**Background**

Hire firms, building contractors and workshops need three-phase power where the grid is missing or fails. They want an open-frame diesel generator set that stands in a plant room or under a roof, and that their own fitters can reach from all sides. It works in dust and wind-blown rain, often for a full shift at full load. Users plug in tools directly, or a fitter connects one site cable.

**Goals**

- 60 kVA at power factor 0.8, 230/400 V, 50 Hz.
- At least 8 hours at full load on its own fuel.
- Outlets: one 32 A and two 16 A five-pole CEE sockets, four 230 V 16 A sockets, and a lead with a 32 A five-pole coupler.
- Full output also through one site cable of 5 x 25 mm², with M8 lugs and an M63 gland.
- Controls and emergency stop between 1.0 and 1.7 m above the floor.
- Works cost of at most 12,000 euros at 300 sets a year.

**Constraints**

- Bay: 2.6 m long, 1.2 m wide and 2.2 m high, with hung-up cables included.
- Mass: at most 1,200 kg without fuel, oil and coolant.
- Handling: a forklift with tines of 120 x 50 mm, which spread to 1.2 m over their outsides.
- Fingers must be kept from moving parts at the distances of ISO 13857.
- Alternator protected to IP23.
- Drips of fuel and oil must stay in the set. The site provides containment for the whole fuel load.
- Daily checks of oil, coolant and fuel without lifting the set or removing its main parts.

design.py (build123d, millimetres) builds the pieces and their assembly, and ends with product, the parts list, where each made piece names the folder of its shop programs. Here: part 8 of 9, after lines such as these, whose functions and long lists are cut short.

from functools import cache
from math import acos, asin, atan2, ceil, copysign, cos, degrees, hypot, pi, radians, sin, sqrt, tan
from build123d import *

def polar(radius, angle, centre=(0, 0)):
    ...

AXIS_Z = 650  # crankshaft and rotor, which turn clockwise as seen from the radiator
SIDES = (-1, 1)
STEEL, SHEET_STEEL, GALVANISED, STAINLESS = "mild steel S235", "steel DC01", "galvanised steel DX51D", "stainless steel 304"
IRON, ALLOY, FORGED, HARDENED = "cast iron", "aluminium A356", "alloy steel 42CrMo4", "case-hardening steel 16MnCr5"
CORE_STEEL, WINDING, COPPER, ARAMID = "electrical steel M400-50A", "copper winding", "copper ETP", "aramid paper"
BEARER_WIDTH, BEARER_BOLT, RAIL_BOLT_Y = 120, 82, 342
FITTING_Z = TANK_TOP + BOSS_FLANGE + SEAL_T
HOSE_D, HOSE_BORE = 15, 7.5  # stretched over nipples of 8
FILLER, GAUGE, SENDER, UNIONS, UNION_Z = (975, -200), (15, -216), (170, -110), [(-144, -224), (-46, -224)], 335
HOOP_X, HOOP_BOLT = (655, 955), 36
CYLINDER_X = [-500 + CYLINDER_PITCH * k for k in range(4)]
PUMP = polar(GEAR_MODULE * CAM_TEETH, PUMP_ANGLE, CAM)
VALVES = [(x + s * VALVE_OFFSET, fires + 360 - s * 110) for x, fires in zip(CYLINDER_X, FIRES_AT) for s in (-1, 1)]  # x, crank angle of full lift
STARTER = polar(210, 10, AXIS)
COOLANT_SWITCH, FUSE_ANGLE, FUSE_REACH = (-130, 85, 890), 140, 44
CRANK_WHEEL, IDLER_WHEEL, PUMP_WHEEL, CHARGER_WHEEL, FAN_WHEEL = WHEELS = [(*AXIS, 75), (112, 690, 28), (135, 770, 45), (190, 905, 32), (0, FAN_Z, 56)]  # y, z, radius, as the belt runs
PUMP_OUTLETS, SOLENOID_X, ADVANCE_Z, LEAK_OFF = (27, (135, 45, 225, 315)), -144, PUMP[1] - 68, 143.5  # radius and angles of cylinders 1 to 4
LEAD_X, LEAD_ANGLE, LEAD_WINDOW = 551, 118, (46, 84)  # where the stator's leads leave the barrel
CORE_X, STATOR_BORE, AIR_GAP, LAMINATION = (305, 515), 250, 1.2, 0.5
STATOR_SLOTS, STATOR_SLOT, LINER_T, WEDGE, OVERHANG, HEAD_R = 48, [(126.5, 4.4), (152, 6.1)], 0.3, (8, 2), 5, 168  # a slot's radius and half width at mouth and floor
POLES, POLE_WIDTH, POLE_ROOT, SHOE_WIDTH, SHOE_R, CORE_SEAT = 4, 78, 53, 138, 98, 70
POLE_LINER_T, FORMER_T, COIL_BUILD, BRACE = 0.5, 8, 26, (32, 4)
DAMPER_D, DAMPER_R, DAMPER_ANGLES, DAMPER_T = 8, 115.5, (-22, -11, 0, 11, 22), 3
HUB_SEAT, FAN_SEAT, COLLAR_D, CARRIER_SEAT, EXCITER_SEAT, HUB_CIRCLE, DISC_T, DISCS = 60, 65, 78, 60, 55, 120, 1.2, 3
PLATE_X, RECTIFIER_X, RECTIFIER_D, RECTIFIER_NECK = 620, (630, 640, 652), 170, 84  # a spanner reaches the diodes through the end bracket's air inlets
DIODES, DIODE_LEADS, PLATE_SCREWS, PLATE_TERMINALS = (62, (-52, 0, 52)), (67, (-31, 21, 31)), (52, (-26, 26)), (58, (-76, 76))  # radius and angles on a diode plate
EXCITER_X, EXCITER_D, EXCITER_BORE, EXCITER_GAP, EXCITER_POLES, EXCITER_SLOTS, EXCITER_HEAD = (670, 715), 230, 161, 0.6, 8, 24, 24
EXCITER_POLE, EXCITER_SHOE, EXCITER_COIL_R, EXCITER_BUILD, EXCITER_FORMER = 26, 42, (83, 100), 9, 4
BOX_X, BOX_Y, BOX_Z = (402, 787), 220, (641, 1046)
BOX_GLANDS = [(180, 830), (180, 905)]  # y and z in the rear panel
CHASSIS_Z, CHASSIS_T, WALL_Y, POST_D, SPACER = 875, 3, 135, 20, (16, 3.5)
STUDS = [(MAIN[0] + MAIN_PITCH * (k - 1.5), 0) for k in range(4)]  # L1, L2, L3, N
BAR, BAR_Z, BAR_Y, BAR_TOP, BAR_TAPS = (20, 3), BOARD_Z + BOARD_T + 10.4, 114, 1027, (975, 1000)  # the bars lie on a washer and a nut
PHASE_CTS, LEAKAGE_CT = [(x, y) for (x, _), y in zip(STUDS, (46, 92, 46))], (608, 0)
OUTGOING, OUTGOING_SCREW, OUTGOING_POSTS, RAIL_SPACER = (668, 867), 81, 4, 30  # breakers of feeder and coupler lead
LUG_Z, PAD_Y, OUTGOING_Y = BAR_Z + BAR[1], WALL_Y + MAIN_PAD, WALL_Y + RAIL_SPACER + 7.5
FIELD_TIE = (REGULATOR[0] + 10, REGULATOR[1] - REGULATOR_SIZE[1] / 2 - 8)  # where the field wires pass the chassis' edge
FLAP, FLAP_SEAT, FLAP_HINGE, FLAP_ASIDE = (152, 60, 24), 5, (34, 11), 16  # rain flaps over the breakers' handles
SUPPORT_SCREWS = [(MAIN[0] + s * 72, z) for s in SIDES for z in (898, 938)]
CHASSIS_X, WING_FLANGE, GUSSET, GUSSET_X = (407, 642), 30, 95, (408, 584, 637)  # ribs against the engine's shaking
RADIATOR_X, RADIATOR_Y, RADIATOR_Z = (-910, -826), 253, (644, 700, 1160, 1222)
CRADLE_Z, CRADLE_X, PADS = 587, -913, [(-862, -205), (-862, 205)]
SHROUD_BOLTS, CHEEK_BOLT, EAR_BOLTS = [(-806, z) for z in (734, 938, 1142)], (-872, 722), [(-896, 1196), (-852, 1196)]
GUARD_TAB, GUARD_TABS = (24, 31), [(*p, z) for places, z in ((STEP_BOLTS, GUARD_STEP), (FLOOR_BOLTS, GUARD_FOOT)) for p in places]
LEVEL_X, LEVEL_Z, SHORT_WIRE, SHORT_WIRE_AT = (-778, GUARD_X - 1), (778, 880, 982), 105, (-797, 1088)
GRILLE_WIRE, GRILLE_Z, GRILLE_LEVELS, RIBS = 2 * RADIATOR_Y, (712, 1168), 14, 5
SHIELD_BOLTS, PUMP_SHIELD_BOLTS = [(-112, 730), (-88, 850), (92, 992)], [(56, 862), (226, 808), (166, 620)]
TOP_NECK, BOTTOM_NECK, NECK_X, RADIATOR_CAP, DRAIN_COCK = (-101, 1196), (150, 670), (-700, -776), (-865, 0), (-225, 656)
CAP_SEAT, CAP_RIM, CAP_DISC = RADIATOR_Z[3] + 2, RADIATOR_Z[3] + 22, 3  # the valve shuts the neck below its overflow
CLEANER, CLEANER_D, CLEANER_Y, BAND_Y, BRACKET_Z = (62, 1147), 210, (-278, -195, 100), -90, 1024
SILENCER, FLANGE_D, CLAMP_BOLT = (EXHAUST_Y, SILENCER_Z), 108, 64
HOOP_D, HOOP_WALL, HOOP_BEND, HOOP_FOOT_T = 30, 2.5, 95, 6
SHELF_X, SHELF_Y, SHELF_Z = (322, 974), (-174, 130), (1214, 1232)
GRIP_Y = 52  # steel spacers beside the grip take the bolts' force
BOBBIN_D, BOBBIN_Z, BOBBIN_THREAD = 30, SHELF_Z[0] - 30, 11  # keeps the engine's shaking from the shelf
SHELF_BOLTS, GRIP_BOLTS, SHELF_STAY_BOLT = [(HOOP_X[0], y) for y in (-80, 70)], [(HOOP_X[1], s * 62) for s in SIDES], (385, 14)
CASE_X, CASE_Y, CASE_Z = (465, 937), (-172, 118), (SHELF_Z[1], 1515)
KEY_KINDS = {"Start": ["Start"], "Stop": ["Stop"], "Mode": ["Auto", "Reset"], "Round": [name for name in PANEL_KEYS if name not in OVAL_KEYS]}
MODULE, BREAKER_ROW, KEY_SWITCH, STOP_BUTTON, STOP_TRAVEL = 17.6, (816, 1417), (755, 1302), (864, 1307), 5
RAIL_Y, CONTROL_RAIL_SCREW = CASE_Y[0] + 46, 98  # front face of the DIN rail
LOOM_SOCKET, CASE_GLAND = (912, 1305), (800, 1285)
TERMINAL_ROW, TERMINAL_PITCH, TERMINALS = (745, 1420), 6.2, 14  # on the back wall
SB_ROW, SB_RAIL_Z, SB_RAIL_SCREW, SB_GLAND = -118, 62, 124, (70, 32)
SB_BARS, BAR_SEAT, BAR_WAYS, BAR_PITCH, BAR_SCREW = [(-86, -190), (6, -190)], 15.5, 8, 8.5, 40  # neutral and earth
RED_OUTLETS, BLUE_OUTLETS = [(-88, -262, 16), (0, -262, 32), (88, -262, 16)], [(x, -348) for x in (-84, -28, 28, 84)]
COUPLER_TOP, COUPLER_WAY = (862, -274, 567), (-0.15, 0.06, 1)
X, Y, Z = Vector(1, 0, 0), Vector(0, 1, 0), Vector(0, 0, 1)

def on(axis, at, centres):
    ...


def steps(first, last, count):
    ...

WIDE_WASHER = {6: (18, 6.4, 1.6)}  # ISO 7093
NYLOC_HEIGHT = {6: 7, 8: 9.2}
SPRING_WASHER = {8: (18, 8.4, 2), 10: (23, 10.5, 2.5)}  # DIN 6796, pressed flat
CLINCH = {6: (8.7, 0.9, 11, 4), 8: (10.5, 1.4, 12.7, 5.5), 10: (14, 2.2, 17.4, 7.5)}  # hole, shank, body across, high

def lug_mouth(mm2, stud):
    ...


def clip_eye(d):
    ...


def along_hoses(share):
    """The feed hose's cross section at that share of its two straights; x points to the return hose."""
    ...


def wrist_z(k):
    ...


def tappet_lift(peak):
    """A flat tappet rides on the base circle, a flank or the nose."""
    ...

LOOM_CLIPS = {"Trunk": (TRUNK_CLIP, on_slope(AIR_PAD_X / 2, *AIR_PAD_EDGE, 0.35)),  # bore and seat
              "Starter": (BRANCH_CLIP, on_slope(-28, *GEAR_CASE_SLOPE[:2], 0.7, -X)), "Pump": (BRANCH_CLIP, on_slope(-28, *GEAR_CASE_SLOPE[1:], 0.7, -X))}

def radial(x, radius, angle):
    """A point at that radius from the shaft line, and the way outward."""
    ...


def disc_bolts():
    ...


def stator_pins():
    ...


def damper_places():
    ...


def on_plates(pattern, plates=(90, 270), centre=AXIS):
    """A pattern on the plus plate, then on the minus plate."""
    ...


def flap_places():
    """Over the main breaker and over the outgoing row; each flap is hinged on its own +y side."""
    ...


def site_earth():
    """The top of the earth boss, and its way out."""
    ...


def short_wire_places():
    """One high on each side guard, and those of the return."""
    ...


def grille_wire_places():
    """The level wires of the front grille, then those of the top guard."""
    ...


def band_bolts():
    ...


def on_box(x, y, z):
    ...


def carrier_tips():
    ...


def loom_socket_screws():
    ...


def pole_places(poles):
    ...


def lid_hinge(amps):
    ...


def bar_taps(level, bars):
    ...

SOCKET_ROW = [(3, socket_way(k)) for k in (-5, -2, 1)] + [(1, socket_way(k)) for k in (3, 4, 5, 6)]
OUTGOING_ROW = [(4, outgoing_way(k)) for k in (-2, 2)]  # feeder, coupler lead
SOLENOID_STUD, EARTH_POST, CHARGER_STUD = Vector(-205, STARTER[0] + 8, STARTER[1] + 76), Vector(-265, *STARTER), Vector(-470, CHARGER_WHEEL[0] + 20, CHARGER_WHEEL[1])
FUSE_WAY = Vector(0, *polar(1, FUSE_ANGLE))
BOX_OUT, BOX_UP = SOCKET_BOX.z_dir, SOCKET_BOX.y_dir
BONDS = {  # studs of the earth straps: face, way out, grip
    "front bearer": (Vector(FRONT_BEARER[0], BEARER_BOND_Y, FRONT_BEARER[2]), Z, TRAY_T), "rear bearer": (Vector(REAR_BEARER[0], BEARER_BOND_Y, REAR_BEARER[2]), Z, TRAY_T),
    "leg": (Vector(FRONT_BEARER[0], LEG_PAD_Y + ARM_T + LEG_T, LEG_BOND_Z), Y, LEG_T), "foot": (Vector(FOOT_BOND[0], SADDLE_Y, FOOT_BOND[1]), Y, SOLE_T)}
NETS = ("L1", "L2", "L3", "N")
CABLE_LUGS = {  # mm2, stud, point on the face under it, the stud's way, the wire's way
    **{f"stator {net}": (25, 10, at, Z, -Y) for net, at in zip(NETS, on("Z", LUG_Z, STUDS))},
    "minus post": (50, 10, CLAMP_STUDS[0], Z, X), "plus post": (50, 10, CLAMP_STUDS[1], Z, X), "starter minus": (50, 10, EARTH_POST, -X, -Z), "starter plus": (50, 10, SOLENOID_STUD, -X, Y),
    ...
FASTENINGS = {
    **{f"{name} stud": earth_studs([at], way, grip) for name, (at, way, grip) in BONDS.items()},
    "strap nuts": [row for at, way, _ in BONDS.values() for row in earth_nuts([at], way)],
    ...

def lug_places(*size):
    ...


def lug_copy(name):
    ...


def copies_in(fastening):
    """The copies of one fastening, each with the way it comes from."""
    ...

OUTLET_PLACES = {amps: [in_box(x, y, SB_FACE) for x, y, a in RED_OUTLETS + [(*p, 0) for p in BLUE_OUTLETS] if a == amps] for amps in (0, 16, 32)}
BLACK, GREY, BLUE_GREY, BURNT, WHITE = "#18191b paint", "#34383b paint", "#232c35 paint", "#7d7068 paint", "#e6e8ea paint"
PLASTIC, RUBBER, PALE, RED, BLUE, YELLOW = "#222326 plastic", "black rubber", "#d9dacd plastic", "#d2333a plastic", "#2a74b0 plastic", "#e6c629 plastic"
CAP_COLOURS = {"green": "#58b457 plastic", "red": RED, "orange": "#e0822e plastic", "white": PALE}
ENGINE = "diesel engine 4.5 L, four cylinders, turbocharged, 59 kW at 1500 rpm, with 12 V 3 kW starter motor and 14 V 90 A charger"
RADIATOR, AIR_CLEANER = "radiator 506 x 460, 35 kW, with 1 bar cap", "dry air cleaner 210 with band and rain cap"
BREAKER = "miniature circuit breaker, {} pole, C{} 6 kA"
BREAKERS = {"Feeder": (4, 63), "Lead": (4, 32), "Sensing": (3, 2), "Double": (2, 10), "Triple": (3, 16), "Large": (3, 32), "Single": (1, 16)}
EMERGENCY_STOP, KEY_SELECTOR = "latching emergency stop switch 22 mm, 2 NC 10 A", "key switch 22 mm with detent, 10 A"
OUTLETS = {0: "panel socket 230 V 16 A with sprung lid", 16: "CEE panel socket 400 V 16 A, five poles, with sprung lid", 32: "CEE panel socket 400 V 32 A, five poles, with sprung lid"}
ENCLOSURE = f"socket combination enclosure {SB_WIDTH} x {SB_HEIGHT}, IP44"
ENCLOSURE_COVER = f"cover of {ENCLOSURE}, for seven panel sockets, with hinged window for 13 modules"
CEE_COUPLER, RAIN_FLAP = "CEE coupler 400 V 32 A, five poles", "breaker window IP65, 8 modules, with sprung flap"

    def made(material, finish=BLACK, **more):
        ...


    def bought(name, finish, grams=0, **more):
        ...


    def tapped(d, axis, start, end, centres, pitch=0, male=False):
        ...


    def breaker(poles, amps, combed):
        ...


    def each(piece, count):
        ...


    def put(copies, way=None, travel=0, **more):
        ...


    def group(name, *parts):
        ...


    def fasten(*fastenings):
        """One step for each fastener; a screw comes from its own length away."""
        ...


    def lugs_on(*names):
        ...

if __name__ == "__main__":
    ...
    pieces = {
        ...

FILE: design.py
        "Radiator pad": bought("rubber bobbin mount 48 x 57, M8 stud and socket", RUBBER, 160, threads=tapped(8, "Z", 0, 18, [(0, 0)]) + tapped(8, "Z", 57, 67, [(0, 0)], male=True)),
        "Radiator": bought(RADIATOR, BLACK, 13000, threads=[t for s in SIDES for t in tapped(6, "Y", s * RADIATOR_Y, s * (RADIATOR_Y - 16), [CHEEK_BOLT, *EAR_BOLTS])] + tapped(46, "Z", CAP_RIM, CAP_RIM - 8, [RADIATOR_CAP], 3, True)
                           + tapped(8, "Z", RADIATOR_Z[0], RADIATOR_Z[0] + 12, PADS) + tapped(10, "X", RADIATOR_X[0], RADIATOR_X[0] + 8, [DRAIN_COCK], 1)),
        "Radiator cap": bought(RADIATOR, "zinc steel", 80, threads=tapped(46, "Z", CAP_RIM - 8, CAP_RIM, [RADIATOR_CAP], 3)),
        "Cap valve": bought(RADIATOR, "brass", material="brass C260"),
        "Cap spring": bought(RADIATOR, "stainless steel", material="stainless spring steel 301"),
        "Drain cock": bought("radiator drain cock M10 x 1", "brass", 20, threads=tapped(10, "Z", 0, -7, [(0, 0)], 1, True)),
        "Near cheek": made(SHEET_STEEL),
        "Far cheek": made(SHEET_STEEL),
        "Fan shroud": made(SHEET_STEEL),
        **{name: made(STEEL) for name in ("Guard frame", "Guard uprights", "Guard hairpin", "Level wire", "Short wire", "Guard return", "Guard tab", "Guard rib", "Grille wire", "Grille upright")},
        "Bottom guard": made(SHEET_STEEL),
        "Pulley guard": made(SHEET_STEEL),
        "Edge trim": bought("EPDM edge trim 8 x 5 for sheet 2, 330 long", RUBBER, material="rubber EPDM"),
        "Belt shield": made(SHEET_STEEL),
        "Pump shield": made(SHEET_STEEL),
        "Near ear": made(STEEL, "zinc steel"),
        "Far ear": made(STEEL, "zinc steel"),
        "Near stay": made(STEEL, GREY),
        "Far stay": made(STEEL, GREY),
        "Top hose": bought("moulded top coolant hose 38", "#6b5750 plastic", material="rubber EPDM"),
        "Bottom hose": bought("moulded bottom coolant hose 38", RUBBER, material="rubber EPDM"),
        "Coolant hose clip": bought("worm-drive hose clip 40-60", "zinc steel", 10, flexible=True),
        "Overflow hose": bought("overflow hose 7.5 x 14", "#76583a plastic", material="rubber EPDM"),
        "Cleaner bracket": made(STEEL, "zinc steel"),
        "Cleaner band": bought(AIR_CLEANER, "zinc steel", 450, threads=tapped(8, "Z", BRACKET_Z, BRACKET_Z + 18, band_bolts())),
        "Cleaner body": bought(AIR_CLEANER, PLASTIC, material="PP-GF30"),
        "Cleaner lid": bought(AIR_CLEANER, PLASTIC, material="PP-GF30"),
        "Air element": bought(AIR_CLEANER, "#d9c58a plastic", 800),
        "Rain cap": bought(AIR_CLEANER, PLASTIC, material="PP-GF30"),
        "Air hose": bought("moulded intake hose 70", RUBBER, material="rubber EPDM"),
        "Air hose clip": bought("worm-drive hose clip 70-90", "zinc steel", 16, flexible=True),
        "Silencer shell": made(STAINLESS, "stainless steel"),
        "Silencer end": made(STAINLESS, "stainless steel"),
        "Pipe sleeve": made(STEEL, BURNT),
        "Baffle": made(STAINLESS, "stainless steel"),
        "Inlet pipe": made(STEEL, BURNT),
        "Outlet pipe": made(STEEL, BURNT),
        "Weld elbow": bought("butt-weld elbow 90 degrees, 80 x 3, short radius", BURNT, material=STEEL),
        "Inlet flange": made(STEEL, BURNT),
        "Outlet flange": made(STEEL, BURNT),
        "Exhaust gasket": bought("four-bolt exhaust gasket 3 inch, 2 thick", "#55575a plastic", material="graphite"),
        "Inlet gasket": bought("exhaust ring gasket 94 x 74 x 2", "#55575a plastic", material="graphite"),
        "Clamp half": bought(f"half shell of exhaust V-band clip {FLANGE_D}", BURNT, 100),
        "Tailpipe": bought("strip-wound flexible exhaust hose 66, flanged", "zinc steel", 1900),
        "Inner hoop": made(STEEL),
        "Outer hoop": made(STEEL),
        "Hoop foot": made(STEEL),
        "Shelf": made("plywood", "oak"),
        "Shelf stay": made(STEEL, GREY),
        "Silencer stay": made(STEEL, GREY),
        "Carrier": made(STEEL),
        "Carrier grip": bought(f"ribbed rubber grip 22 x {2 * GRIP_Y}", RUBBER, material="rubber EPDM"),
        "Spacer M6": bought("steel spacer 14 x 6.6 x 5", "zinc steel", material=STEEL),
        "Crossbar": made(STEEL),
        "Shelf bobbin": bought("rubber bobbin mount 30 x 30, two M8 sockets", RUBBER, 45,
                               threads=[t for face, s in ((BOBBIN_Z, 1), (SHELF_Z[0], -1)) for t in tapped(8, "Z", face, face + s * BOBBIN_THREAD, [SHELF_STAY_BOLT])]),
        "Tube plug": bought("ribbed plug for tube 22 x 2", PLASTIC, material="LDPE"),
        "Control case": made(SHEET_STEEL),
        "Control front": made(SHEET_STEEL),
        "Cover seal": bought("self-adhesive EPDM sponge strip 12 x 3 x 460", RUBBER, material="foam"),
        "Control cover": made(SHEET_STEEL),
        "Fascia": made("ASA", "#70767a plastic"),
        "Fascia foil": made("PET", "clear"),
        "Fascia seal": made("foam", RUBBER),
        "Controller board": made("FR4", "green plastic"),
        "Controller back": made("ASA", PLASTIC),
        "Display": bought("LCD module 4 x 20, 5 V 0.3 W", "#47704f plastic", 60),
        **{f"{name} key": bought(f"tactile switch 12 x 12 with {'round' if name == 'Round' else 'oval'} {colour} cap", CAP_COLOURS[colour], 3)
           for name, colour in zip(KEY_KINDS, CAP_COLOURS)},
        "Rail bracket": made(GALVANISED, "zinc steel"),
        "Control rail": bought("DIN rail 35 x 7.5 x 214", "zinc steel", material=GALVANISED),
        "Socket rail": bought("DIN rail 35 x 7.5 x 266", "zinc steel", material=GALVANISED),
        "Terminal block": bought("feed-through terminal block 4 mm2, 32 A", "#8f9394 plastic", 9),
        "Earth terminal": bought("earth terminal block 4 mm2, bonded to its rail", "#9fbe3a plastic", 13),
        "End stop": bought("snap-on end stop for DIN rail 35", "#8f9394 plastic", 5),
        "Leakage relay": bought("earth leakage relay 230 V 3 W, 3 modules", PALE, 200),
        "Relay": bought("modular relay, coil 12 V 2 W, one contact 40 A", PALE, 130),
        **{f"{kind} breaker": breaker(poles, amps, kind not in ("Sensing", "Double")) for kind, (poles, amps) in BREAKERS.items()},
        **{f"{kind} toggle": bought(BREAKER.format(poles, amps), PLASTIC, 2 * poles) for kind, (poles, amps) in BREAKERS.items()},
        "Stop switch": bought(EMERGENCY_STOP, YELLOW, 70, threads=tapped(22, "Z", 0, -16, [(0, 0)], 1.5, True)),
        "Stop mushroom": bought(EMERGENCY_STOP, RED, 15),
        "Key switch": bought(KEY_SELECTOR, "chrome", 70, threads=tapped(22, "Z", 0, -16, [(0, 0)], 1.5, True)),
        "Switch key": bought(KEY_SELECTOR, PLASTIC, 20),
        "Loom socket": bought("heavy-duty connector, 16 poles 16 A, with hood", "#85898a paint", 350, threads=tapped(5, "Y", CASE_Y[1], CASE_Y[1] + 14, loom_socket_screws())),
        "Socket base": bought(f"base of {ENCLOSURE}, with gasket and M32 entry", PALE, material="PC-ABS V0"),
        "Neutral bar": bought("neutral bar, 8 ways 16 mm2, in its holder", BLUE, 40),
        "Earth bar": bought("earth bar, 8 ways 16 mm2, in its holder", "#3f9a4a plastic", 40),
        "Socket comb": bought("insulated comb busbar, 3 pole, 13 pins, 63 A", PALE, 90),
        "Socket cover": bought(ENCLOSURE_COVER, PALE, material="PC-ABS V0"),
        "Window": bought(ENCLOSURE_COVER, "#8f9698 plastic", material="PC"),
        "Box strap": bought("cable tie 4.6 x 900", PLASTIC, material="PA6", flexible=True),
        "Blue outlet": bought(OUTLETS[0], BLUE, 45),
        "Blue lid": bought(OUTLETS[0], BLUE, 10),
        "Small outlet": bought(OUTLETS[16], PALE, 130),
        "Small lid": bought(OUTLETS[16], RED, 20),
        "Large outlet": bought(OUTLETS[32], PALE, 200),
        "Large lid": bought(OUTLETS[32], RED, 25),
        "Coupler": bought(CEE_COUPLER, RED, 300),
        "Coupler nut": bought(CEE_COUPLER, PALE, 40),
        "Coupler lid": bought(CEE_COUPLER, RED, 25),
        **{name: bought(f"stud diode 25 A 1200 V, M6, {pole} on the stud", "zinc steel", 17, threads=tapped(6, "Z", 0, -9, [(0, 0)], male=True)) for name, pole in (("Diode", "cathode"), ("Reverse diode", "anode"))},
        **{f"Lug {mm2} M{stud}": bought(f"tubular cable lug {mm2} mm2, M{stud}", "tin", material=COPPER) for mm2, stud, *_ in CABLE_LUGS.values()},
        "Terminal screw": bought("terminal screw M4 x 8, supplied with its breaker", "zinc steel", material=STEEL, threads=tapped(4, "Z", 0, -8, [(0, 0)], male=True)),
        "Washer M10": {"bought": "ISO7089 M10"},
        **{f"Spring washer M{d}": bought(f"conical washer DIN 6796 M{d}", "zinc steel", material="spring steel") for d in SPRING_WASHER},
        "Stay bush": bought("rubber bush 34 x 8 x 16", "#77797a plastic", material="rubber NR"),
        "Gland M32": bought("cable gland M32", PLASTIC, 35, threads=tapped(32, "Z", 0, -11, [(0, 0)], 1.5, True)),
        "Reducing gland": bought("cable gland M32 with reducing seal", PLASTIC, 35, threads=tapped(32, "Z", 0, -11, [(0, 0)], 1.5, True)),
        "Lock nut M32": bought("gland lock nut M32", PLASTIC, 6, threads=tapped(32, "Z", 0, 5, [(0, 0)], 1.5)),
        "Washer M8": bought("thick washer DIN 7349 M8", "zinc steel", material=STEEL),
        "Clinch nut": {"bought": "CLINCH M6"},
        **{f"Clinch nut M{d}": bought(f"self-clinching nut M{d}", "zinc steel", material=HARDENED, threads=tapped(d, "Z", -CLINCH[d][1], CLINCH[d][3], [(0, 0)])) for d in (8, 10)},
        "Washer M12": {"bought": "ISO7089 M12"},
        "Disc spacer": bought("hardened spacer 18 x 10.5 x 6", "steel", material=HARDENED),
        "Brass bolt M10x50": {"bought": "ISO4017 M10x50", "finish": "brass"},
        "Lock nut M22": bought("fixing ring M22", PLASTIC, 3, threads=tapped(22, "Z", 0, 5, [(0, 0)], 1.5)),
        "Bearing inner ring": {"bought": "BEARING 6309"},
        "Bearing outer ring": {"bought": "BEARING 6309"},
        **{f"Bolt {size}": {"bought": f"ISO4017 {size}"} for size in ("M6x12", "M6x20", "M6x35", "M6x65", "M6x90", "M8x20", "M8x30", "M8x35", "M8x55", "M10x30", "M12x40")},
        **{f"Nut M{d}": {"bought": f"ISO4032 M{d}"} for d in (6, 8, 10)},
        **{f"Nyloc nut M{d}": {"bought": f"ISO7040 M{d}"} for d in NYLOC_HEIGHT},
        **{f"Wide washer M{d}": bought(f"large washer ISO 7093 M{d}", "zinc steel", material=STEEL) for d in WIDE_WASHER},
        **{f"Screw {size}": {"bought": f"ISO7045 {size}"} for size in ("M4x8", "M4x30", "M5x10", "M5x20", "M5x40")},
        **{f"Tapping screw {size}": {"bought": f"TAPPING {size}"} for size in ("2.9x13", "4.2x13", "4.8x13")},
    }
    for name, piece in pieces.items():
        if "bought" not in piece:
            piece["folder"] = name.lower().replace(" ", "_")

    ENGINE_COUNTS = {name: count for count, names in {
        2: ("Pressed valve spring", "Pulley bearing", "Lift valve", "Pump plunger", "Roller shoe", "Cam roller"),
        3: ("Rocker cover",),
        4: ("Connecting rod", "Rod cap", "Piston", "Wrist pin", "Scraper ring", "Thrust ring",
            "Rocker pedestal", "Injector", "Nozzle needle", "Nozzle spring", "Vane", "Flyweight"),
        5: ("Main cap",),
        6: ("Valve spring",),
        8: ("Rod bolt", "Rod shell", "Wrist clip", "Compression ring", "Flywheel bolt", "Tappet", "Pushrod", "Rocker", "Valve", "Valve retainer", "Stem seal"),
        10: ("Head bolt", "Main bolt", "Main shell")}.items() for name in names}
    engine_copies = [copy for name, piece in pieces.items() if piece.get("bought") == ENGINE for copy in each(name, ENGINE_COUNTS.get(name, 1))]
    free, pressed = iter(each("Valve spring", 6)), iter(each("Pressed valve spring", 2))
    valve_trains = [(k + 1, x, tappet_lift(peak), next(pressed if tappet_lift(peak) else free)) for k, (x, peak) in enumerate(VALVES)]
    cylinders = [(k + 1, x, wrist_z(k)) for k, x in enumerate(CYLINDER_X)]
    vanes = [(k + 1, 90 * k) for k in range(4)]
    belt_wheels = [("water pump", "Water pump pulley-1", PUMP_WHEEL), ("charger", "Charger pulley-1", CHARGER_WHEEL), ("fan", "Fan pulley-1", FAN_WHEEL), ("idler", "Idler pulley-1", IDLER_WHEEL)]
    lids = [(f"{kind.lower()} lid {k + 1}", f"{kind} outlet-{k + 1}", f"{kind} lid-{k + 1}", (place * Pos(0, *lid_hinge(amps))).position)
            for kind, amps in (("Blue", 0), ("Small", 16), ("Large", 32)) for k, place in enumerate(OUTLET_PLACES[amps])]
    panel_keys = [copy for kind, names in KEY_KINDS.items() for copy in each(f"{kind} key", len(names))]
    load_bars = list(zip(each("Load bar", 4), dict(copies_in("load nuts"))))
    flaps = [(f"breaker flap {n}", f"Flap frame-{n}", f"Breaker flap-{n}", place * Pos(0, *FLAP_HINGE)) for n, place in enumerate(flap_places(), 1)]
    control_breakers, socket_breakers = ["Sensing breaker-1", *each("Double breaker", 2)], ["Triple breaker-1", "Large breaker-1", "Triple breaker-2", *each("Single breaker", 4)]
    on_back_rail = [*each("Relay", 3), *each("Terminal block", TERMINALS - 1), "Earth terminal-1", *each("End stop", 3)]
    clinched = ("Near cheek", "Far cheek", "Fan shroud", "Control case")
    grille_wires, grille_uprights, ribs = each("Grille wire", len(grille_wire_places())), each("Grille upright", RIBS), each("Guard rib", RIBS)
    grille_levels, top_wires, return_levels = grille_wires[:GRILLE_LEVELS], grille_wires[GRILLE_LEVELS:], each("Short wire", len(short_wire_places()))[2:]
    tabs = list(zip(each("Guard tab", len(GUARD_TABS)), GUARD_TABS, copies_in("tab nuts")))
    side_guards = [(n, s, [*each("Guard hairpin", 2 * n)[-2:], *each("Level wire", len(LEVEL_Z) * n)[-len(LEVEL_Z):], f"Short wire-{n}", f"Guard frame-{n}"],
                    [(tab, nut) for tab, at, nut in tabs if at[1] * s > 0]) for n, s in enumerate(SIDES, 1)]
    loom_clips = dict(zip(LOOM_CLIPS, ["Trunk clip-1", *each("Branch clip", 2)]))
    tank_bosses = ["Filler neck-1", *each("Large boss", 2), *each("Small boss", 3)]
    liners, wedges, dampers = each("Slot liner", STATOR_SLOTS), each("Slot wedge", STATOR_SLOTS), each("Damper bar", len(damper_places()))
    on_poles = each("Pole liner", 2 * POLES) + each("Coil former", 2 * POLES)
    exciter_liners, exciter_wedges = each("Exciter liner", EXCITER_SLOTS), each("Exciter wedge", EXCITER_SLOTS)
    exciter_cheeks, exciter_formers = each("Exciter pole liner", 2 * EXCITER_POLES), each("Exciter former", 2 * EXCITER_POLES)
    on_shaft = ["Rotor core-1", "Shaft fan-1", "Coupling hub-1", "Rectifier carrier-1", "Exciter rotor-1", "Bearing inner ring-1"]
    # The discs are bolted through the adaptor's air outlets, in front of the fan.
    disc_bolting = [put(copy, path=[X * 86, Z * (AXIS_Z - z) / 3, Y * copysign(200, y)]) for (copy, _), (y, z) in zip(copies_in("discs"), 2 * disc_bolts())]

    order = [
        put("Tray-1"), *fasten("Tray nuts"), put(each("Fork foot", 2), -Z, 200), put([*each("Bund plate", 2), "Tank stop-1", *each("Weld stud", 3)], Z, 200),
        put("Drain boss-1", -Z, 20), put("Small sealing ring-5", -Z, 20), put("Drain plug-2", -Z, 20), *fasten("earth studs"),
        group("tank", put("Fuel tank-1"), put(tank_bosses, Z, 20), put([*each("Large sealing ring", 2), *each("Small sealing ring", 3)], Z, 20),
              put(["Filler cap-1", "Fuel gauge-1", "Level sender-1", "Drain tube-1", *each("Tank union", 2)], Z, 190), put("Small sealing ring-4", Z, 20), put("Drain plug-1", Z, 20)), put("@tank", Z, 200),
        put("Battery-1", Z, 200), *[put(copy, path=[Z * 20, way * 12, Z * 200]) for copy, way in zip(each("Battery clamp", 3), (-Y, Y, -X))], *fasten("battery"), put(["Minus clamp-1", "Plus clamp-1"], Z, 25),
        group("front bearer", put("Front bearer-1"), *fasten("Front bearer nuts"), put(["Mount-1", "Mount-2"], Z, 20), *fasten("front mounts", "front bearer stud"), put("Tank pad-1", -Z, 20)), put("@front bearer", Z, 100),
        group("rear bearer", put("Rear bearer-1"), *fasten("Rear bearer nuts"), put(["Mount-3", "Mount-4"], Z, 20), *fasten("rear mounts", "rear bearer stud"), put("Tank pad-2", -Z, 20)), put("@rear bearer", Z, 100), *fasten("bearers"),
        group("rectifier", put("Rectifier carrier-1"), put(each("Diode plate", 2), -X, 20), put("Varistor-1", -X, 20), *fasten("rectifier")),
        group("poles", put("Rotor core-1"), put("Damper plate-1", -X, 20), put("Damper plate-2", X, 20), put(dampers, X, 230), put(each("Pole liner", 2 * POLES), X, 230),
              *[put(each("Coil former", 2 * POLES)[k::2], X * s, 20) for k, s in enumerate(SIDES)], put(each("Field coil", POLES), in_place="wound"), put(each("Coil brace", POLES), X, 260)),
        group("armature", put("Exciter rotor-1"), put(exciter_liners, X, 60), put("Exciter winding-1", in_place="wound"), put(exciter_wedges, X, 80)),
        group("rotor", put("Rotor shaft-1"), put(each("Shaft key", 4)[1:3], Z, 20), put("@poles", X, 520), put("@rectifier", X, 200), put("Shaft fan-1", -X, 180),
              put(["Shaft key-1", "Shaft key-4"], Z, 20), put("@armature", X, 120), put(["Bearing inner ring-1", "Bearing outer ring-1"], X, 40), put("Circlip-1", X, 12),
              put("Coupling hub-1", -X, 90), *[put(copy, -X, 20) for copy in each("Coupling disc", DISCS)], put("Pressure plate-1", -X, 20), *fasten("hub")),
        group("terminals", put("Terminal board-1"), *fasten("studs")),
        group("switchgear", put("Chassis-1"), put(each("Chassis gusset", len(GUSSET_X)), Z, 130), put(each("Clinch standoff", 4), -Z, 20), *fasten("chassis studs"), put("Regulator board-1", Z, 20), *fasten("regulator"),
              put(["Main breaker-1", "Main toggle-1"], Y, 20), *fasten("main breaker"), put(each("Rail spacer", OUTGOING_POSTS + len(SUPPORT_SCREWS)), Y, 20), put("Outgoing rail-1", Y, 20), *fasten("outgoing rail"),
              put("Load support-1", Y, 70), *fasten("load support")),
        group("wound core", put("Stator core-1"), put(liners, X, 230), put("Stator winding-1", in_place="wound"), put(wedges, X, 280)),
        group("stator", put("Barrel-1"), put(["Front ring-1", "Air baffle-1"], -X, 30), put("Rear ring-1", X, 30), put("Alternator foot-1", -Z, 100), put("Sole plate-1", -Z, 20), put(["Lifting lug-1", *each("Board standoff", 2), *each("Chassis post", 2)], Z, 50), put("Board standoff-3", site_earth()[1], 30),
              put("Panel standoff-1", -Y, 30), put("Panel standoff-2", Y, 30), *[put(copy, path=[way * 36, X * -66, Z * -100]) for copy, way in copies_in("foot stud")],
              put("@wound core", X, 360), *[put(pin, out, 20) for pin, (_, out) in zip(each("Stator pin", 2), stator_pins())], put("Lead grommet-1", radial(0, 0, LEAD_ANGLE)[1], 20)),
        group("exciter field", put("Exciter stator-1"), put(exciter_cheeks, X, 60), *[put(exciter_formers[k::2], X * s, 20) for k, s in enumerate(SIDES)], put(each("Exciter coil", EXCITER_POLES), in_place="wound")),
        group("end bracket", put("End bracket-1"), put("Bearing seal-1", -X, 180), put("@exciter field", -X, 140)),

        group("alternator", put("@stator"), put("@rotor", -X, 560), put("@end bracket", X, 200), *fasten("end bracket"), put("Adaptor-1", -X, 200), *fasten("barrel")),
        group("cradle", put("Radiator cradle-1"), put(each("Radiator arm", 2), -Z, 70)),
        group("power unit", put(engine_copies), put("Pump shield-1", path=[X * -10.5, Y * 240]), put("Belt shield-1", path=[X * -8, Z * 340]),
              *[put(copy, path=[X * -75, Y * copysign(300, y)]) for (copy, _), (y, _) in zip(copies_in("belt shields"), SHIELD_BOLTS + PUMP_SHIELD_BOLTS)],
              put("@alternator", X, 60), *fasten("adaptor"), *disc_bolting,
              put("Outlet screen-1", -Y, 110), put("Outlet screen-2", Y, 110), *fasten("outlet screens"), put("Drip hood-1", Z, 100), *fasten("drip hood"),
              put("Inlet screen-1", -Z, 230), *fasten("inlet screen"), put("Chassis spacer-1", Z, 20), put("@switchgear", Z, 120), *fasten("chassis"), put("@terminals", Z, 30), *fasten("terminal board"),
              put([*each("Bus bar", 4), *each("Current transformer", 3), "Leakage transformer-1"], Z, 160), *fasten("transformers", "bars", "regulator taps"),
              *lugs_on(*[f"stator {net}" for net in NETS], "star point", "star earth"), *fasten("stud nuts"),
              put("Rear panel-1", X, 40), *fasten("rear panel"), put("Front panel-1", Z, 420), *fasten("front panel"),
              put("@cradle", -X, 320), put("Near leg-1", -Y, 20), put("Far leg-1", Y, 20), *fasten("legs", "leg stud")),
        put("@power unit", Z, 200), *fasten("feet"), *lugs_on(*BONDS), *fasten("strap nuts"),
        *lugs_on("starter plus", "charge in", "charge out", "starter minus", "plus post", "minus post"), put("Loom fuse-1", -X, 30), *fasten("starter nuts"),
        *[put([f"{way} breaker-1", f"{way} toggle-1"], Y, 30) for way in ("Feeder", "Lead")], put("Comb-1", path=[X * -14, Y * 60]), put([lug_copy(f"main {net}") for net in NETS], Y, 60), *fasten("site earth"),
        *[step for bar, nut in load_bars for step in (group(bar, put(bar), put(nut, -Y, 20)), put(f"@{bar}", Y, 60))], *fasten("jumpers", "load screws", "load bolts", "outgoing comb"),
        put("Feed hose-1", in_place="threaded"), put("Return hose-1", in_place="threaded"), put(each("Fuel hose clip", 4), in_place="opened"), put(each("Hose tie", 3), in_place="tied"),
        *[put(loom_clips[name], seat.z_dir, 20) for name, (_, seat) in LOOM_CLIPS.items()], *fasten("loom clips"),
        *[group(piece, put(f"{piece}-1"), *fasten(f"{piece} nuts")) for piece in clinched],
        group("grille", put(grille_uprights[0]), put(grille_levels, X, 20), put(grille_uprights[1:], -X, 20)),
        group("top guard", put(top_wires[0]), put(ribs, -Z, 20), put(top_wires[1:], Z, 20)),
        *[group(f"side guard {n}", put(f"Guard uprights-{n}"), put(levels, Y * -s, 20), put([tab for tab, _ in own], Y * -s, 20),
                *[put(return_levels, Y, 20), put("Guard return-1", X, 20)] * (s < 0), *[put(*nut, 20) for _, nut in own]) for n, s, levels, own in side_guards],
        group("radiator", put(["Radiator-1", "Radiator cap-1", "Cap valve-1", "Cap spring-1"]), put("Drain cock-1", -X, 20), put(each("Radiator pad", 2), -Z, 20), put("@Near cheek", -Y, 40), put("@Far cheek", Y, 40), *fasten("cheeks"),
              *fasten("grille spacers"), put("@grille", -X, 20), *fasten("grille")),
        group("bottom guard", put("Bottom guard-1"), put("Pulley guard-1", -Z, 140), put("Edge trim-1", in_place="opened")), put("@bottom guard", path=[X * -6.5, Z * -12, (-20, 0, -12), X * -49, Z * 54, X * -350]),
        put("@Fan shroud", -X, 200), put("@radiator", -X, 200), *fasten("pads"),
        *[put(f"@side guard {n}", Y * s, 140) for n, s, _, _ in side_guards], *fasten("shroud", "bottom guard"), put("@top guard", path=[Z * 5, X * 10, Y * -540]), *fasten("top guard"),
        put(["Near stay-1", "Far stay-1"], Z, 200), *fasten("stay feet", "stay stops"), put(["Near ear-1", "Far ear-1"], path=[X * -35, Z * 80]), *fasten("ears"),
        put(["Top hose-1", "Bottom hose-1", "Overflow hose-1"], in_place="threaded"), put(each("Coolant hose clip", 5), in_place="opened"), put(["Hose tie-4", "Hose tie-5"], in_place="tied"),
        put("Cleaner bracket-1", Z, 100), *fasten("cleaner bracket"), put(["Cleaner band-1", "Cleaner body-1", "Cleaner lid-1", "Air element-1", "Rain cap-1"], Z, 200), *fasten("cleaner band"),
        put("Air hose-1", in_place="threaded"), put(each("Air hose clip", 2), in_place="opened"),
        group("inlet", put("Inlet pipe-1"), put("Pipe sleeve-3", -Z, 50), put("Inlet flange-1", -Z, 20), put("Pipe sleeve-1", X, 360), put("Silencer end-1", X, 320), put("Baffle-1", X, 80)),
        group("outlet", put("Outlet pipe-1"), put("Weld elbow-1", X, 20), put("Outlet flange-1", Z, 20), put("Pipe sleeve-2", -X, 360), put("Silencer end-2", -X, 320), put("Baffle-2", -X, 80)),
        group("silencer", put("Silencer shell-1"), put("@inlet", -X, 330), put("@outlet", X, 330), put("Silencer stay-1", -Z, 20)),
        put("Inlet gasket-1", Z, 20), put("@silencer", Z, 200), put("Clamp half-1", Y, 60), put("Clamp half-2", -Y, 60), *fasten("lug", "lug nut", "flange clip"), put("Exhaust gasket-1", Z, 30), put("Tailpipe-1", Z, 30), *fasten("tailpipe"),
        group("inner hoop", put("Inner hoop-1"), put(["Hoop foot-1", "Hoop foot-2"], -Z, 20)), put("@inner hoop", path=[[0, 0, 60], [600, 0, 0]]),
        group("outer hoop", put("Outer hoop-1"), put(["Hoop foot-3", "Hoop foot-4"], -Z, 20), put("Crossbar-1", -X, 40)), put("@outer hoop", Z, 100), *fasten("hoops"),
        group("shelf", put("Shelf-1"), put("Shelf bobbin-1", -Z, 20), *fasten("shelf bobbin")), put("@shelf", Z, 100),
        group("socket cover", put(["Socket cover-1", "Window-1"]), *[put([outlet, lid], BOX_OUT, 40) for _, outlet, lid, _ in lids], *fasten("outlets")),
        group("socket box", put("Carrier-1"), put("Carrier grip-1", along="Carrier-1"), put(each("Tube plug", 2), carrier_tips()[0][1], 15),
              put("Socket base-1", BOX_OUT, 100), *fasten("socket base"), put("Socket rail-1", BOX_OUT, 30), *fasten("socket rail"),
              *[put([copy, copy.replace("breaker", "toggle")], BOX_OUT, 30) for copy in socket_breakers], put("Socket comb-1", path=[BOX_UP * 14, BOX_OUT * 60]), *fasten("socket comb"),
              put(["Neutral bar-1", "Earth bar-1"], BOX_OUT, 120), *fasten("socket bars")),
        put("@Control case", Z, 300), *fasten("control case"), put("Control front-1", -Y, 60), *[put(copy, path=[Z * 30, Y * 25, Z * 300]) for copy, _ in copies_in("control front")],
        put("Loom socket-1", Y, 20), *fasten("loom socket"),
        put("Control rail-2", -Y, 20), *fasten("terminal rail"), *[put(copy, -Y, 30) for copy in on_back_rail],
        put(["Stop switch-1", "Stop mushroom-1"], -Y, 50), put(["Key switch-1", "Switch key-1"], -Y, 50), put(each("Lock nut M22", 2), Y, 50),
        group("controller", put("Controller board-1"), put(["Display-1", *panel_keys], -Y, 20)),
        group("fascia", put("Fascia-1"), put("Fascia foil-1", -Y, 20), put("Fascia seal-1", Y, 20)),
        put("@fascia", -Y, 20), put("@controller", Y, 30), put("Controller back-1", Y, 30), *fasten("controller"),
        group("breaker row", put("Rail bracket-1"), put("Control rail-1", -Y, 20), *fasten("control rail"), put("Leakage relay-1", -Y, 30), *[put([copy, copy.replace("breaker", "toggle")], -Y, 30) for copy in control_breakers]),
        put("@breaker row", path=[[0, 60, 0], [0, 0, 300]]), *fasten("rail bracket"),
        put("@socket box", X, 300), put([copy for copy, _ in copies_in("grip spacers")], X, 40), *fasten("carrier", "crossbar"),
        put(["Coupler-1", "Coupler nut-1", "Coupler lid-1"], path=[X * -80, Y * -250]),
        *[put(copy, path=[Z * 45, X * -20, Y * -280]) for copy in [lug_copy("feeder earth"), lug_copy("lead earth"), *dict(copies_in("chassis nuts"))]], put(each("Tap fuse", 3), Z, 60), *fasten("sensing taps"),
        put("@socket cover", BOX_OUT, 80), *fasten("socket cover"), put("Box strap-1", in_place="tied"),
        group("breaker panel", put("Breaker panel-1"), put("Cable hood-1", Y, 20), put("Hood wall-1", X, 20), *fasten("site entry")),
        put("Side panel-1", path=[Y * -40, X * -170, Y * -300]), *fasten("side panel"), put("@breaker panel", path=[Y * 40, Z * -120, X * -170, Y * 300]), *fasten("breaker panel"),
        *[put([frame, flap], Y, 30) for _, frame, flap, _ in flaps], *fasten("flaps"), put("Cable lid-1", Y, 40), *fasten("cable lid"),
        put(each("Cover seal", 2), Z, 20), put("Control cover-1", Z, 300), *fasten("control cover"), put("Terminal lid-1", path=[Z * 20, X * -155, Y * -500]), *fasten("terminal lid"), put("Shelf stay-1", path=[X * 26, Y * -300]), *fasten("stay foot", "shelf stay"),
    ]

    def through(fastening, piece="Gland M32"):
        return next({"by": copy, "at": at + way * 16, "along": way} for (copy, _), (name, at, way) in zip(copies_in(fastening), FASTENINGS[fastening]) if name == piece)

    def lug(copy, size, at, out, stud=Z):
        return {"on": copy, "by": f"ring M{size}", "at": at, "out": out, "row": stud}

    def crimped(name):
        mm2, stud, _, way, out = CABLE_LUGS[name]
        return {"on": lug_copy(name), "drawn": lug_copy(name), "by": f"ring M{stud}", "at": (lug_places(mm2, stud)[name] * Pos(lug_mouth(mm2, stud))).position, "out": out, "row": way}

    def lead(copy, at, out, **more):
        return {"on": copy, "by": "lead", "at": at, "out": out, **more}

    def clamped(copy, place, x, side, pitch=MODULE, reach=42):
        """Ferrules in a device on a DIN rail; side is 1 for its line side."""
        return {"on": copy, "by": "ferrule", "at": (place * Pos(x, side * reach, 19)).position, "out": place.y_axis.direction * side, "row": place.x_axis.direction, "pitch": pitch}

    def round_shaft(x, radius, angle):
        return radial(x, radius, angle)[0]

    def dressed(*via, **more):
        return {"via": [stop for k, place in enumerate(via) for stop in [place, *[0] * (isinstance(place, str) and k < len(via) - 1)]], "dressed": True, **more}

    def single_wires(name, after, *wires):
        """Each is (net, size, amps, first end, the points that it is dressed along, second end)."""
        return {"name": name, "after": after, "ends": {f"{side}{k}": end for k, wire in enumerate(wires, 1) for side, end in (("a", wire[3]), ("b", wire[-1]))},
                "runs": [dressed(f"a{k}", *wire[4:-1], f"b{k}") for k, wire in enumerate(wires, 1)], "wires": [[wire[0], f"a{k}.1", f"b{k}.1", *wire[1:3]] for k, wire in enumerate(wires, 1)]}

    def strap(name, net, size, *run, amps=90):
        """A cable from one lug to another."""
        return {"name": name, "after": lug_copy(run[-1]), "ends": {"a": crimped(run[0]), "b": crimped(run[-1])}, "runs": [["a", *run[1:-1], "b"]], "wires": [[net, "a.1", "b.1", size, amps]]}

    def coil_link(piece, count, k, x, way, radius, aside):
        """From a pole's coil to the next one."""
        a, b = 90 + 360 * k / count + aside, 90 + 360 * (k + 1) / count - aside
        return (lead(f"{piece}-{k % count + 1}", round_shaft(x, radius, a), X * way), round_shaft(x + 18 * way, radius + 4, (a + b) / 2), lead(f"{piece}-{(k + 1) % count + 1}", round_shaft(x, radius, b), X * way))

    def diode_lead(copy, diode, hole):
        tag = Vector(PLATE_X - 22, *diode)
        out = (Vector(tag.X, *hole) - tag).normalized()
        return (lead("Exciter winding-1", (EXCITER_X[0] - EXCITER_HEAD, *hole), -X), *[(x, *hole) for x in (RECTIFIER_X[1], PLATE_X, PLATE_X - 8)], {"on": copy, "by": "solder", "at": tag + out * 2, "out": out})

    def taped(k, side, z, d, angle, fall=0):
        """A cable of size d that crosses a hoop's leg at that angle round it."""
        return {"by": "tape", "on": ("Inner hoop-1", "Outer hoop-1")[k], "at": (*polar((HOOP_D + d) / 2, angle, (HOOP_X[k], side * RAIL_BOLT_Y)), z), "along": (*polar(1, angle - 90), -fall)}

    def clipped(name):
        d, seat = LOOM_CLIPS[name]
        return {"by": loom_clips[name], "at": seat.from_local_coords(on("Y", 0, [clip_eye(d)])[0]), "along": seat.y_dir}

    def behind_hose(share):
        section = along_hoses(share)
        return {"tie": "Return hose-1", "at": section.from_local_coords((HOSE_D, -14)), "along": section.z_dir}

    def cores(amps):
        return [[net, str(k + 1), str(k + 1), colour, amps * (k < 3)] for k, (net, colour) in enumerate(COLOURS.items())]

    def tails(strip, mm2, amps, pins=(*(f"breaker.{k}" for k in range(1, 5)), "earth.1")):
        """The cores of a cable beyond its jacket."""
        return [[net, f"{strip}.{core}", pin, f"{mm2} mm2 flex {colour}", load] for pin, (net, core, _, colour, load) in zip(pins, cores(amps))]

    def in_bar(k, way, side):
        x, y = SB_BARS[k]
        return {"on": ("Neutral bar-1", "Earth bar-1")[k], "by": "ferrule", "at": on_box(x + (way - (BAR_WAYS + 1) / 2) * BAR_PITCH, y + 7 * side, BAR_SEAT + 12), "out": BOX_UP * side, "row": Y, "pitch": BAR_PITCH}

    def outgoing(k, kind):
        return {"strip": {"by": "strip", "at": (BOX_X[1] - 16, *BOX_GLANDS[k]), "along": X}, "earth": crimped(f"{kind.lower()} earth"),
                "breaker": {**clamped(f"{kind} breaker-1", OUTGOING_ROW[k][1], 0, -1), "row": Z}}

    def both_ends(names, copies, row):
        return {f"{name} {end}": clamped(copy, place, 0, side) for name, copy, (_, place) in zip(names, copies, row) for end, side in (("in", 1), ("out", -1))}

    def round_row(names, row, y):
        """From a trunk at y, over and under each device."""
        return [dressed(name, *[(place.position.X, v, place.position.Z + side * rise) for v, rise in ((y, 50), ((y + place.position.Y - 19) / 2, 76))], f"{name} {end}")
                for name, (_, place) in zip(names, row) for end, side in (("in", 1), ("out", -1))]

    def trunk(names, row, y):
        return {name: {"at": (place.position.X - 16, y, place.position.Z), "along": X} for name, (_, place) in zip(names, row)}

    def chain(net, size, amps, *pins):
        return [[net, a, b, size, amps] for a, b in zip(pins, pins[1:])]

    def outlet_wires(k, amps):
        """Outlet k hangs on breaker k; the single ones share the phases as the comb does."""
        size, phases = "6 mm2" if amps == 32 else "2.5 mm2", NETS[:3] if amps else [NETS[k % 3]]
        feeds = [*[(net, f"breaker {k}.{n + 1}") for n, net in enumerate(phases)], ("N", f"N.{k + 1}"), ("PE", f"PE.{k + 1}")]
        return [[net, pin, f"outlet {k}.{n + 1}", f"{size} flex {COLOURS[net]}", (amps or 16) * (net in phases or net == "N" and not amps)] for n, (net, pin) in enumerate(feeds)]

    FRONT_ROW, BACK_ROW, FRONT_TRUNK, BACK_TRUNK = ("leakage", "sensing", "mains", "battery"), ("fuel", "start", "trip"), RAIL_Y + 40, 25
    outlets = list(zip(["Small outlet-1", "Large outlet-1", "Small outlet-2", *each("Blue outlet", 4)], RED_OUTLETS + [(*p, 0) for p in BLUE_OUTLETS]))
    COLOURS = {"L1": "brown", "L2": "black", "L3": "grey", "N": "blue", "PE": "green-yellow"}
    FIELD_X, EXCITER_COIL_X = CORE_X[1] + DAMPER_T + FORMER_T + COIL_BUILD, EXCITER_X[0] - EXCITER_FORMER - EXCITER_BUILD
    # 400 V 87 A: stator leads, studs, bars, main breaker 100 A, jumpers; from there C63 and the feeder to the socket box, C32 and the lead to the coupler.
    # A site cable for the full load goes on the load bars behind the main breaker, through the blanked M63 entry in the cable hood's floor; its earth core goes on the barrel's boss.
    # The star point is earthed through the leakage transformer; straps bridge the mounts. The sensing loom takes voltages, fused at the bars, currents and the trip to the control box.
    # Excitation: auxiliary winding 48 V, regulator, exciter field 2.5 A; on the rotor exciter winding 20 A, diodes, main field 25 A.
    # Field flashing: the fuel relay also takes the battery's 12 V to the regulator's J4, which feeds the exciter field with 0.4 A until the voltage has built up.
    # 12 V from battery and charger 90 A: starter 500 A briefly; engine loom to stop solenoid 2 A, starter solenoid 10 A, oil and coolant switches, level sender and charger's field 0.1 A.
    # The emergency stop takes the 12 V from the fuel and start relays; the leakage relay or the controller's trip relay opens the main breaker.
    harnesses = [
        single_wires("Diode leads", "@armature",
                     *[("UVW"[k % 3], "2.5 mm2 silicone white", 14, *diode_lead(*row)) for k, row in enumerate(zip(each("Diode", 3) + each("Reverse diode", 3), on_plates(DIODES), on_plates(DIODE_LEADS)))]),
        single_wires("Field leads", "@armature",
                     ("FIELD+", "4 mm2 silicone red", 25, lug("Diode plate-1", 5, *radial(PLATE_X, PLATE_TERMINALS[0], 166), -X), round_shaft(PLATE_X - 14, 86, 167), lead("Field coil-2", round_shaft(FIELD_X, 82, 172), X)),
                     *[(f"POLE{k}", "4 mm2 silicone white", 25, *coil_link("Field coil", POLES, k, FIELD_X, 1, 82, 22)) for k in (2, 3, 4)],
                     ("FIELD-", "4 mm2 silicone black", 25, lug("Diode plate-2", 5, *radial(PLATE_X, PLATE_TERMINALS[0], 194), -X), round_shaft(PLATE_X - 12, 86, 198), round_shaft(578, 88, 228),
                      lead("Field coil-3", round_shaft(FIELD_X, 82, 248), X))),
        single_wires("Exciter links", "Exciter coil-1", *[(f"COIL{k}", "1 mm2 silicone white", 2.5, *coil_link("Exciter coil", EXCITER_POLES, k, EXCITER_COIL_X, -1, 95, 5)) for k in range(1, EXCITER_POLES)]),
        single_wires("Stator leads", lug_copy("star earth"),
                     *[(net, f"25 mm2 silicone {COLOURS[net]}", 87 * (net != "N"), lead("Stator winding-1", *radial(LEAD_X - 10, HEAD_R, a)), round_shaft(LEAD_X - 10, 204, a), ((x + LEAD_X - 10) / 2, -150 + 16 * k, 880),
                        (x, -72, LUG_Z + 4), crimped(f"stator {net}")) for k, (net, (x, _), a) in enumerate(zip(NETS, STUDS, steps(LEAD_ANGLE + 7.5, LEAD_ANGLE - 7.5, 4)))],
                     ("N>PE", "25 mm2 flex green-yellow", 0, crimped("star point"), *[(LEAKAGE_CT[0] + s * 12, 0, BAR_Z + 2) for s in SIDES], crimped("star earth"))),
        {"name": "Regulator supply", "after": "@terminals",
         "ends": {"winding": lead("Stator winding-1", *radial(LEAD_X + 9, HEAD_R, LEAD_ANGLE)), "board": {"board": "Regulator board-1", "ref": "J1", "out": -X}},
         "runs": [dressed("winding", round_shaft(LEAD_X + 10, 225, LEAD_ANGLE), (590, -112, 890), "board", cover="sleeve")],
         "wires": [[f"Z{k}", f"winding.{k}", f"board.{k}", "1 mm2 silicone white", 2.5] for k in (1, 2)]},
        {"name": "Regulator sensing", "after": "Bus bar-1",
         "ends": {"taps": {**lug("Bus bar-3", 4, sum(bar_taps(0, (2, 3)), Vector()) / 2, -Z, -Y), "pins": dict(zip("12", bar_taps(0, (2, 3))))}, "board": {"board": "Regulator board-1", "ref": "J2", "out": -X}},
         "runs": [dressed("taps", (535, 92, 935), (566, 40, 945), (580, -20, 940), (592, -58, 905), "board", cover="sleeve")],
         "wires": [["L3", "taps.1", "board.1", "1.5 mm2 grey 600 V", 0.01], ["N", "taps.2", "board.2", "1.5 mm2 blue 600 V", 0.01]]},
        {"name": "Exciter field", "after": "@terminals",
         "ends": {"board": {"board": "Regulator board-1", "ref": "J3", "out": -Y}, "plus": lead("Exciter coil-2", round_shaft(EXCITER_COIL_X, 95, 130), -X), "minus": lead("Exciter coil-1", round_shaft(EXCITER_COIL_X, 95, 95), -X)},
         "holds": {"edge": {"tie": "Chassis-1", "at": (FIELD_TIE[0], FIELD_TIE[1] - 3, CHASSIS_Z + 1.5), "along": -X}, "fork": {"at": round_shaft(645, 145, 122), "along": -radial(0, 0, 122)[1]}},
         "runs": [dressed("board", (726, -154, 888), "edge"), dressed("edge", (660, -148, 865), (645, -115, 825), "fork", cover="sleeve"), dressed("fork", round_shaft(642, 110, 128), "plus"), dressed("fork", round_shaft(642, 108, 106), "minus")],
         "wires": [["VB", "board.1", "plus.1", "1 mm2 silicone red", 2.5], ["F-", "board.2", "minus.1", "1 mm2 silicone black", 2.5]]},
        single_wires("Jumpers", lug_copy("main N"),
                     *[(net, f"25 mm2 silicone {COLOURS[net]}", 87 * (net != "N"), crimped(f"main {net}"), (x + 28, PAD_Y - 5, 818 + 0.75 * u), *[(STUDS[3][0] + 24, PAD_Y - 4, 818 + 0.75 * u)] * (x < STUDS[3][0]), clamped("Feeder breaker-1", OUTGOING_ROW[0][1], -u, 1))
                       for net, (x, _), u in zip(NETS, STUDS, pole_places(4))]),
        strap("Engine strap", "PE", "16 mm2 flex green-yellow", "front bearer", 250, (-450, 280, 410), "leg", amps=0),
        strap("Alternator strap", "PE", "16 mm2 flex green-yellow", "rear bearer", 230, (425, 215, 480), "foot", amps=0),
        {"name": "Feeder", "after": lug_copy("feeder earth"),
         "ends": {**outgoing(0, "Feeder"), "box": {"by": "strip", "at": on_box(SB_GLAND[0], -150, SB_GLAND[1]), "along": BOX_UP}, "row": clamped("Triple breaker-2", SOCKET_ROW[2][1], 0, 1),
                  "N": in_bar(0, BAR_WAYS, 1), "PE": in_bar(1, 1, 1)},
         "holds": {"out": through("rear panel"), "in": through("socket base"), "first": taped(1, -1, 792, 23, 0), "second": taped(1, -1, 762, 23, 30, 0.4)},
         "runs": [dressed("breaker", "strip", cover="sleeve"), dressed("earth", (760, 70, 885), (742, 130, 850), (746, 166, 832), "strip"),
                  ["strip", 32, "out", 1047, (895, 180, 770), (885, 150, 520), (890, 20, 440), (905, -130, 540), (950, -215, 735),
                   "first", 1380, (975, -467, 751), (985, -565, 640), (1004, -595, 500), (1045, -507, 350), (1035, -340, 316), (1015, -200, 400), (975, -170, 560), (955, -235, 700),
                   "second", 1200, (1069, -411, 670), (1160, -449, 495), (1198, -333, 339), (1156, -192, 316), (1096, -100, 354), (1020, 50, 490), "in", 258, "box"],
                  dressed("box", on_box(40, -70, 32), on_box(20, -38, 56), "row"), dressed("box", on_box(35, -92, 14), on_box(-35, -100, 16), "N"), dressed("box", on_box(60, -72, 18), on_box(20, -62, 18), on_box(-22, -110, 34), "PE")],
         "cables": [{"kind": "5x16 rubber cable", "d": 23, "from": "strip", "to": "box", "cores": cores(63)}], "wires": tails("strip", 16, 63) + tails("box", 16, 63, ("row.1", "row.2", "row.3", "N.1", "PE.1"))},
        {"name": "Coupler lead", "after": lug_copy("lead earth"),
         "ends": {**outgoing(1, "Lead"), "coupler": lead("Coupler nut-1", COUPLER_TOP, COUPLER_WAY)},
         "holds": {"out": through("rear panel", "Reducing gland"), "hung": taped(1, -1, 816, 18, 75)},
         "runs": [dressed("breaker", "strip", cover="sleeve"), dressed("earth", (716, 80, 895), (738, 165, 905), "strip"),
                  ["strip", 32, "out", 1980, (920, 190, 840), (945, 185, 560), (1050, 90, 380), (1150, -30, 230), (1190, -130, 125), (1191, -284, 101), (1150, -375, 230), (1113, -391, 407), (1075, -368, 690),
                   (1030, -348, 790), "hung", 305, (895, -295, 780), (860, -272, 680), "coupler"]],
         "cables": [{"kind": "5x6 rubber cable", "d": 18, "from": "strip", "to": "coupler", "cores": cores(32)}], "wires": tails("strip", 6, 32)},
        {"name": "Engine loom",
         "ends": {"panel": {"on": "Loom socket-1", "drawn": "Loom socket-1", "by": "heavy-duty 16", "at": (LOOM_SOCKET[0], CASE_Y[1] + 52, LOOM_SOCKET[1] - 15), "out": Y},
                  "stop": {"on": "Injection pump-1", "by": "lead", "at": (SOLENOID_X, PUMP[0], PUMP[1] + 180), "out": Z},
                  "start": {"on": "Starter-1", "by": "spade 6.3", "at": (-180, STARTER[0] + 8, STARTER[1] + 93), "out": Z},
                  "oil": {"on": "Oil cooler-1", "by": "spade 6.3", "at": (-318, 190, 925), "out": X},
                  "fuse": {"on": "Loom fuse-1", "by": "spade 6.3", "at": SOLENOID_STUD - X * 15 + FUSE_WAY * FUSE_REACH, "out": FUSE_WAY},
                  "minus": {"on": "Starter-1", "by": "spade 6.3", "at": (-100, STARTER[0] + 46, STARTER[1]), "out": Y},
                  "coolant": {"on": "Coolant switch-1", "by": "spade 6.3", "at": Y * 24 + COOLANT_SWITCH, "out": Y},
                  "charger": {"on": "Charger-1", "by": "spade 4.8", "at": CHARGER_STUD + Y * 18, "out": X},
                  "level": {"on": "Level sender-1", "by": "spade 4.8", "at": (*SENDER, FITTING_Z + 30), "out": Z, "row": Y, "pitch": 8}},
         "holds": {"hoop": taped(0, 1, 1098, 18, 270, 0.45), "trunk": clipped("Trunk"), "far": clipped("Starter"), "near": clipped("Pump"),
                   "fork": {"at": (-12, 38, 910), "along": -X}, "starter": {"at": (-54, 170, 808), "along": Y - X}, "pump": {"at": (-52, -138, 1034), "along": -X - Y},
                   "upper": behind_hose(0.35), "lower": behind_hose(1.35),
                   "stay": {"tie": "Silencer stay-1", "at": (232, 48, 969), "along": (-1, -0.3, 0)}, "crossing": {"tie": "Return hose-1", "at": (-156, -195, 358), "along": X}},
         "runs": [dressed("panel", (880, 240, 1255), (770, 285, 1160), "hoop", (480, 295, 1025), (340, 262, 975), (285, 170, 970), (272, 80, 969), "stay", (170, 42, 950), (90, 40, 912), "trunk", "fork", cover="conduit 13"),
                  dressed("fork", (-42, 60, 885), "far", "starter", cover="sleeve"), dressed("fork", (-45, 5, 926), "near", "pump", cover="spiral"), dressed("pump", (-62, -190, 1075), (-110, -210, 1125), "stop", cover="sleeve"),
                  dressed("starter", (-150, 212, 818), "start"), ["starter", 315, "oil"], dressed("starter", (-190, 160, 818), "fuse"), dressed("starter", (-72, 240, 792), (-92, 285, 735), "minus"),
                  ["starter", 150, "coolant"], ["starter", 465, (-330, 255, 880), "charger"],
                  dressed("pump", (-92, -156, 1010), (-100, -148, 950), (-120, -146, 865), (-250, -178, 795), "upper", "lower", (-335, -132, 400), (-250, -180, 382), "crossing", (50, -135, 362), (145, -112, 372),
                          "level", cover="conduit 7")],
         "wires": [["FUEL", "panel.1", "stop.1", "1.5 mm2 red", 2], ["0V", "panel.2", "stop.2", "1.5 mm2 black", 2], ["START", "panel.3", "start.1", "2.5 mm2 white", 10], ["OIL", "panel.4", "oil.1", "1 mm2 blue", 0.1],
                   ["LEVEL", "panel.5", "level.1", "1 mm2 grey", 0.1], ["0V", "panel.6", "level.2", "1 mm2 black", 0.1], ["BAT", "panel.7", "fuse.1", "2.5 mm2 red", 13], ["0V", "panel.8", "minus.1", "2.5 mm2 black", 3],
                   ["HEAT", "panel.9", "coolant.1", "1 mm2 green", 0.1], ["CHARGE", "panel.10", "charger.1", "1 mm2 yellow", 0.1]]},
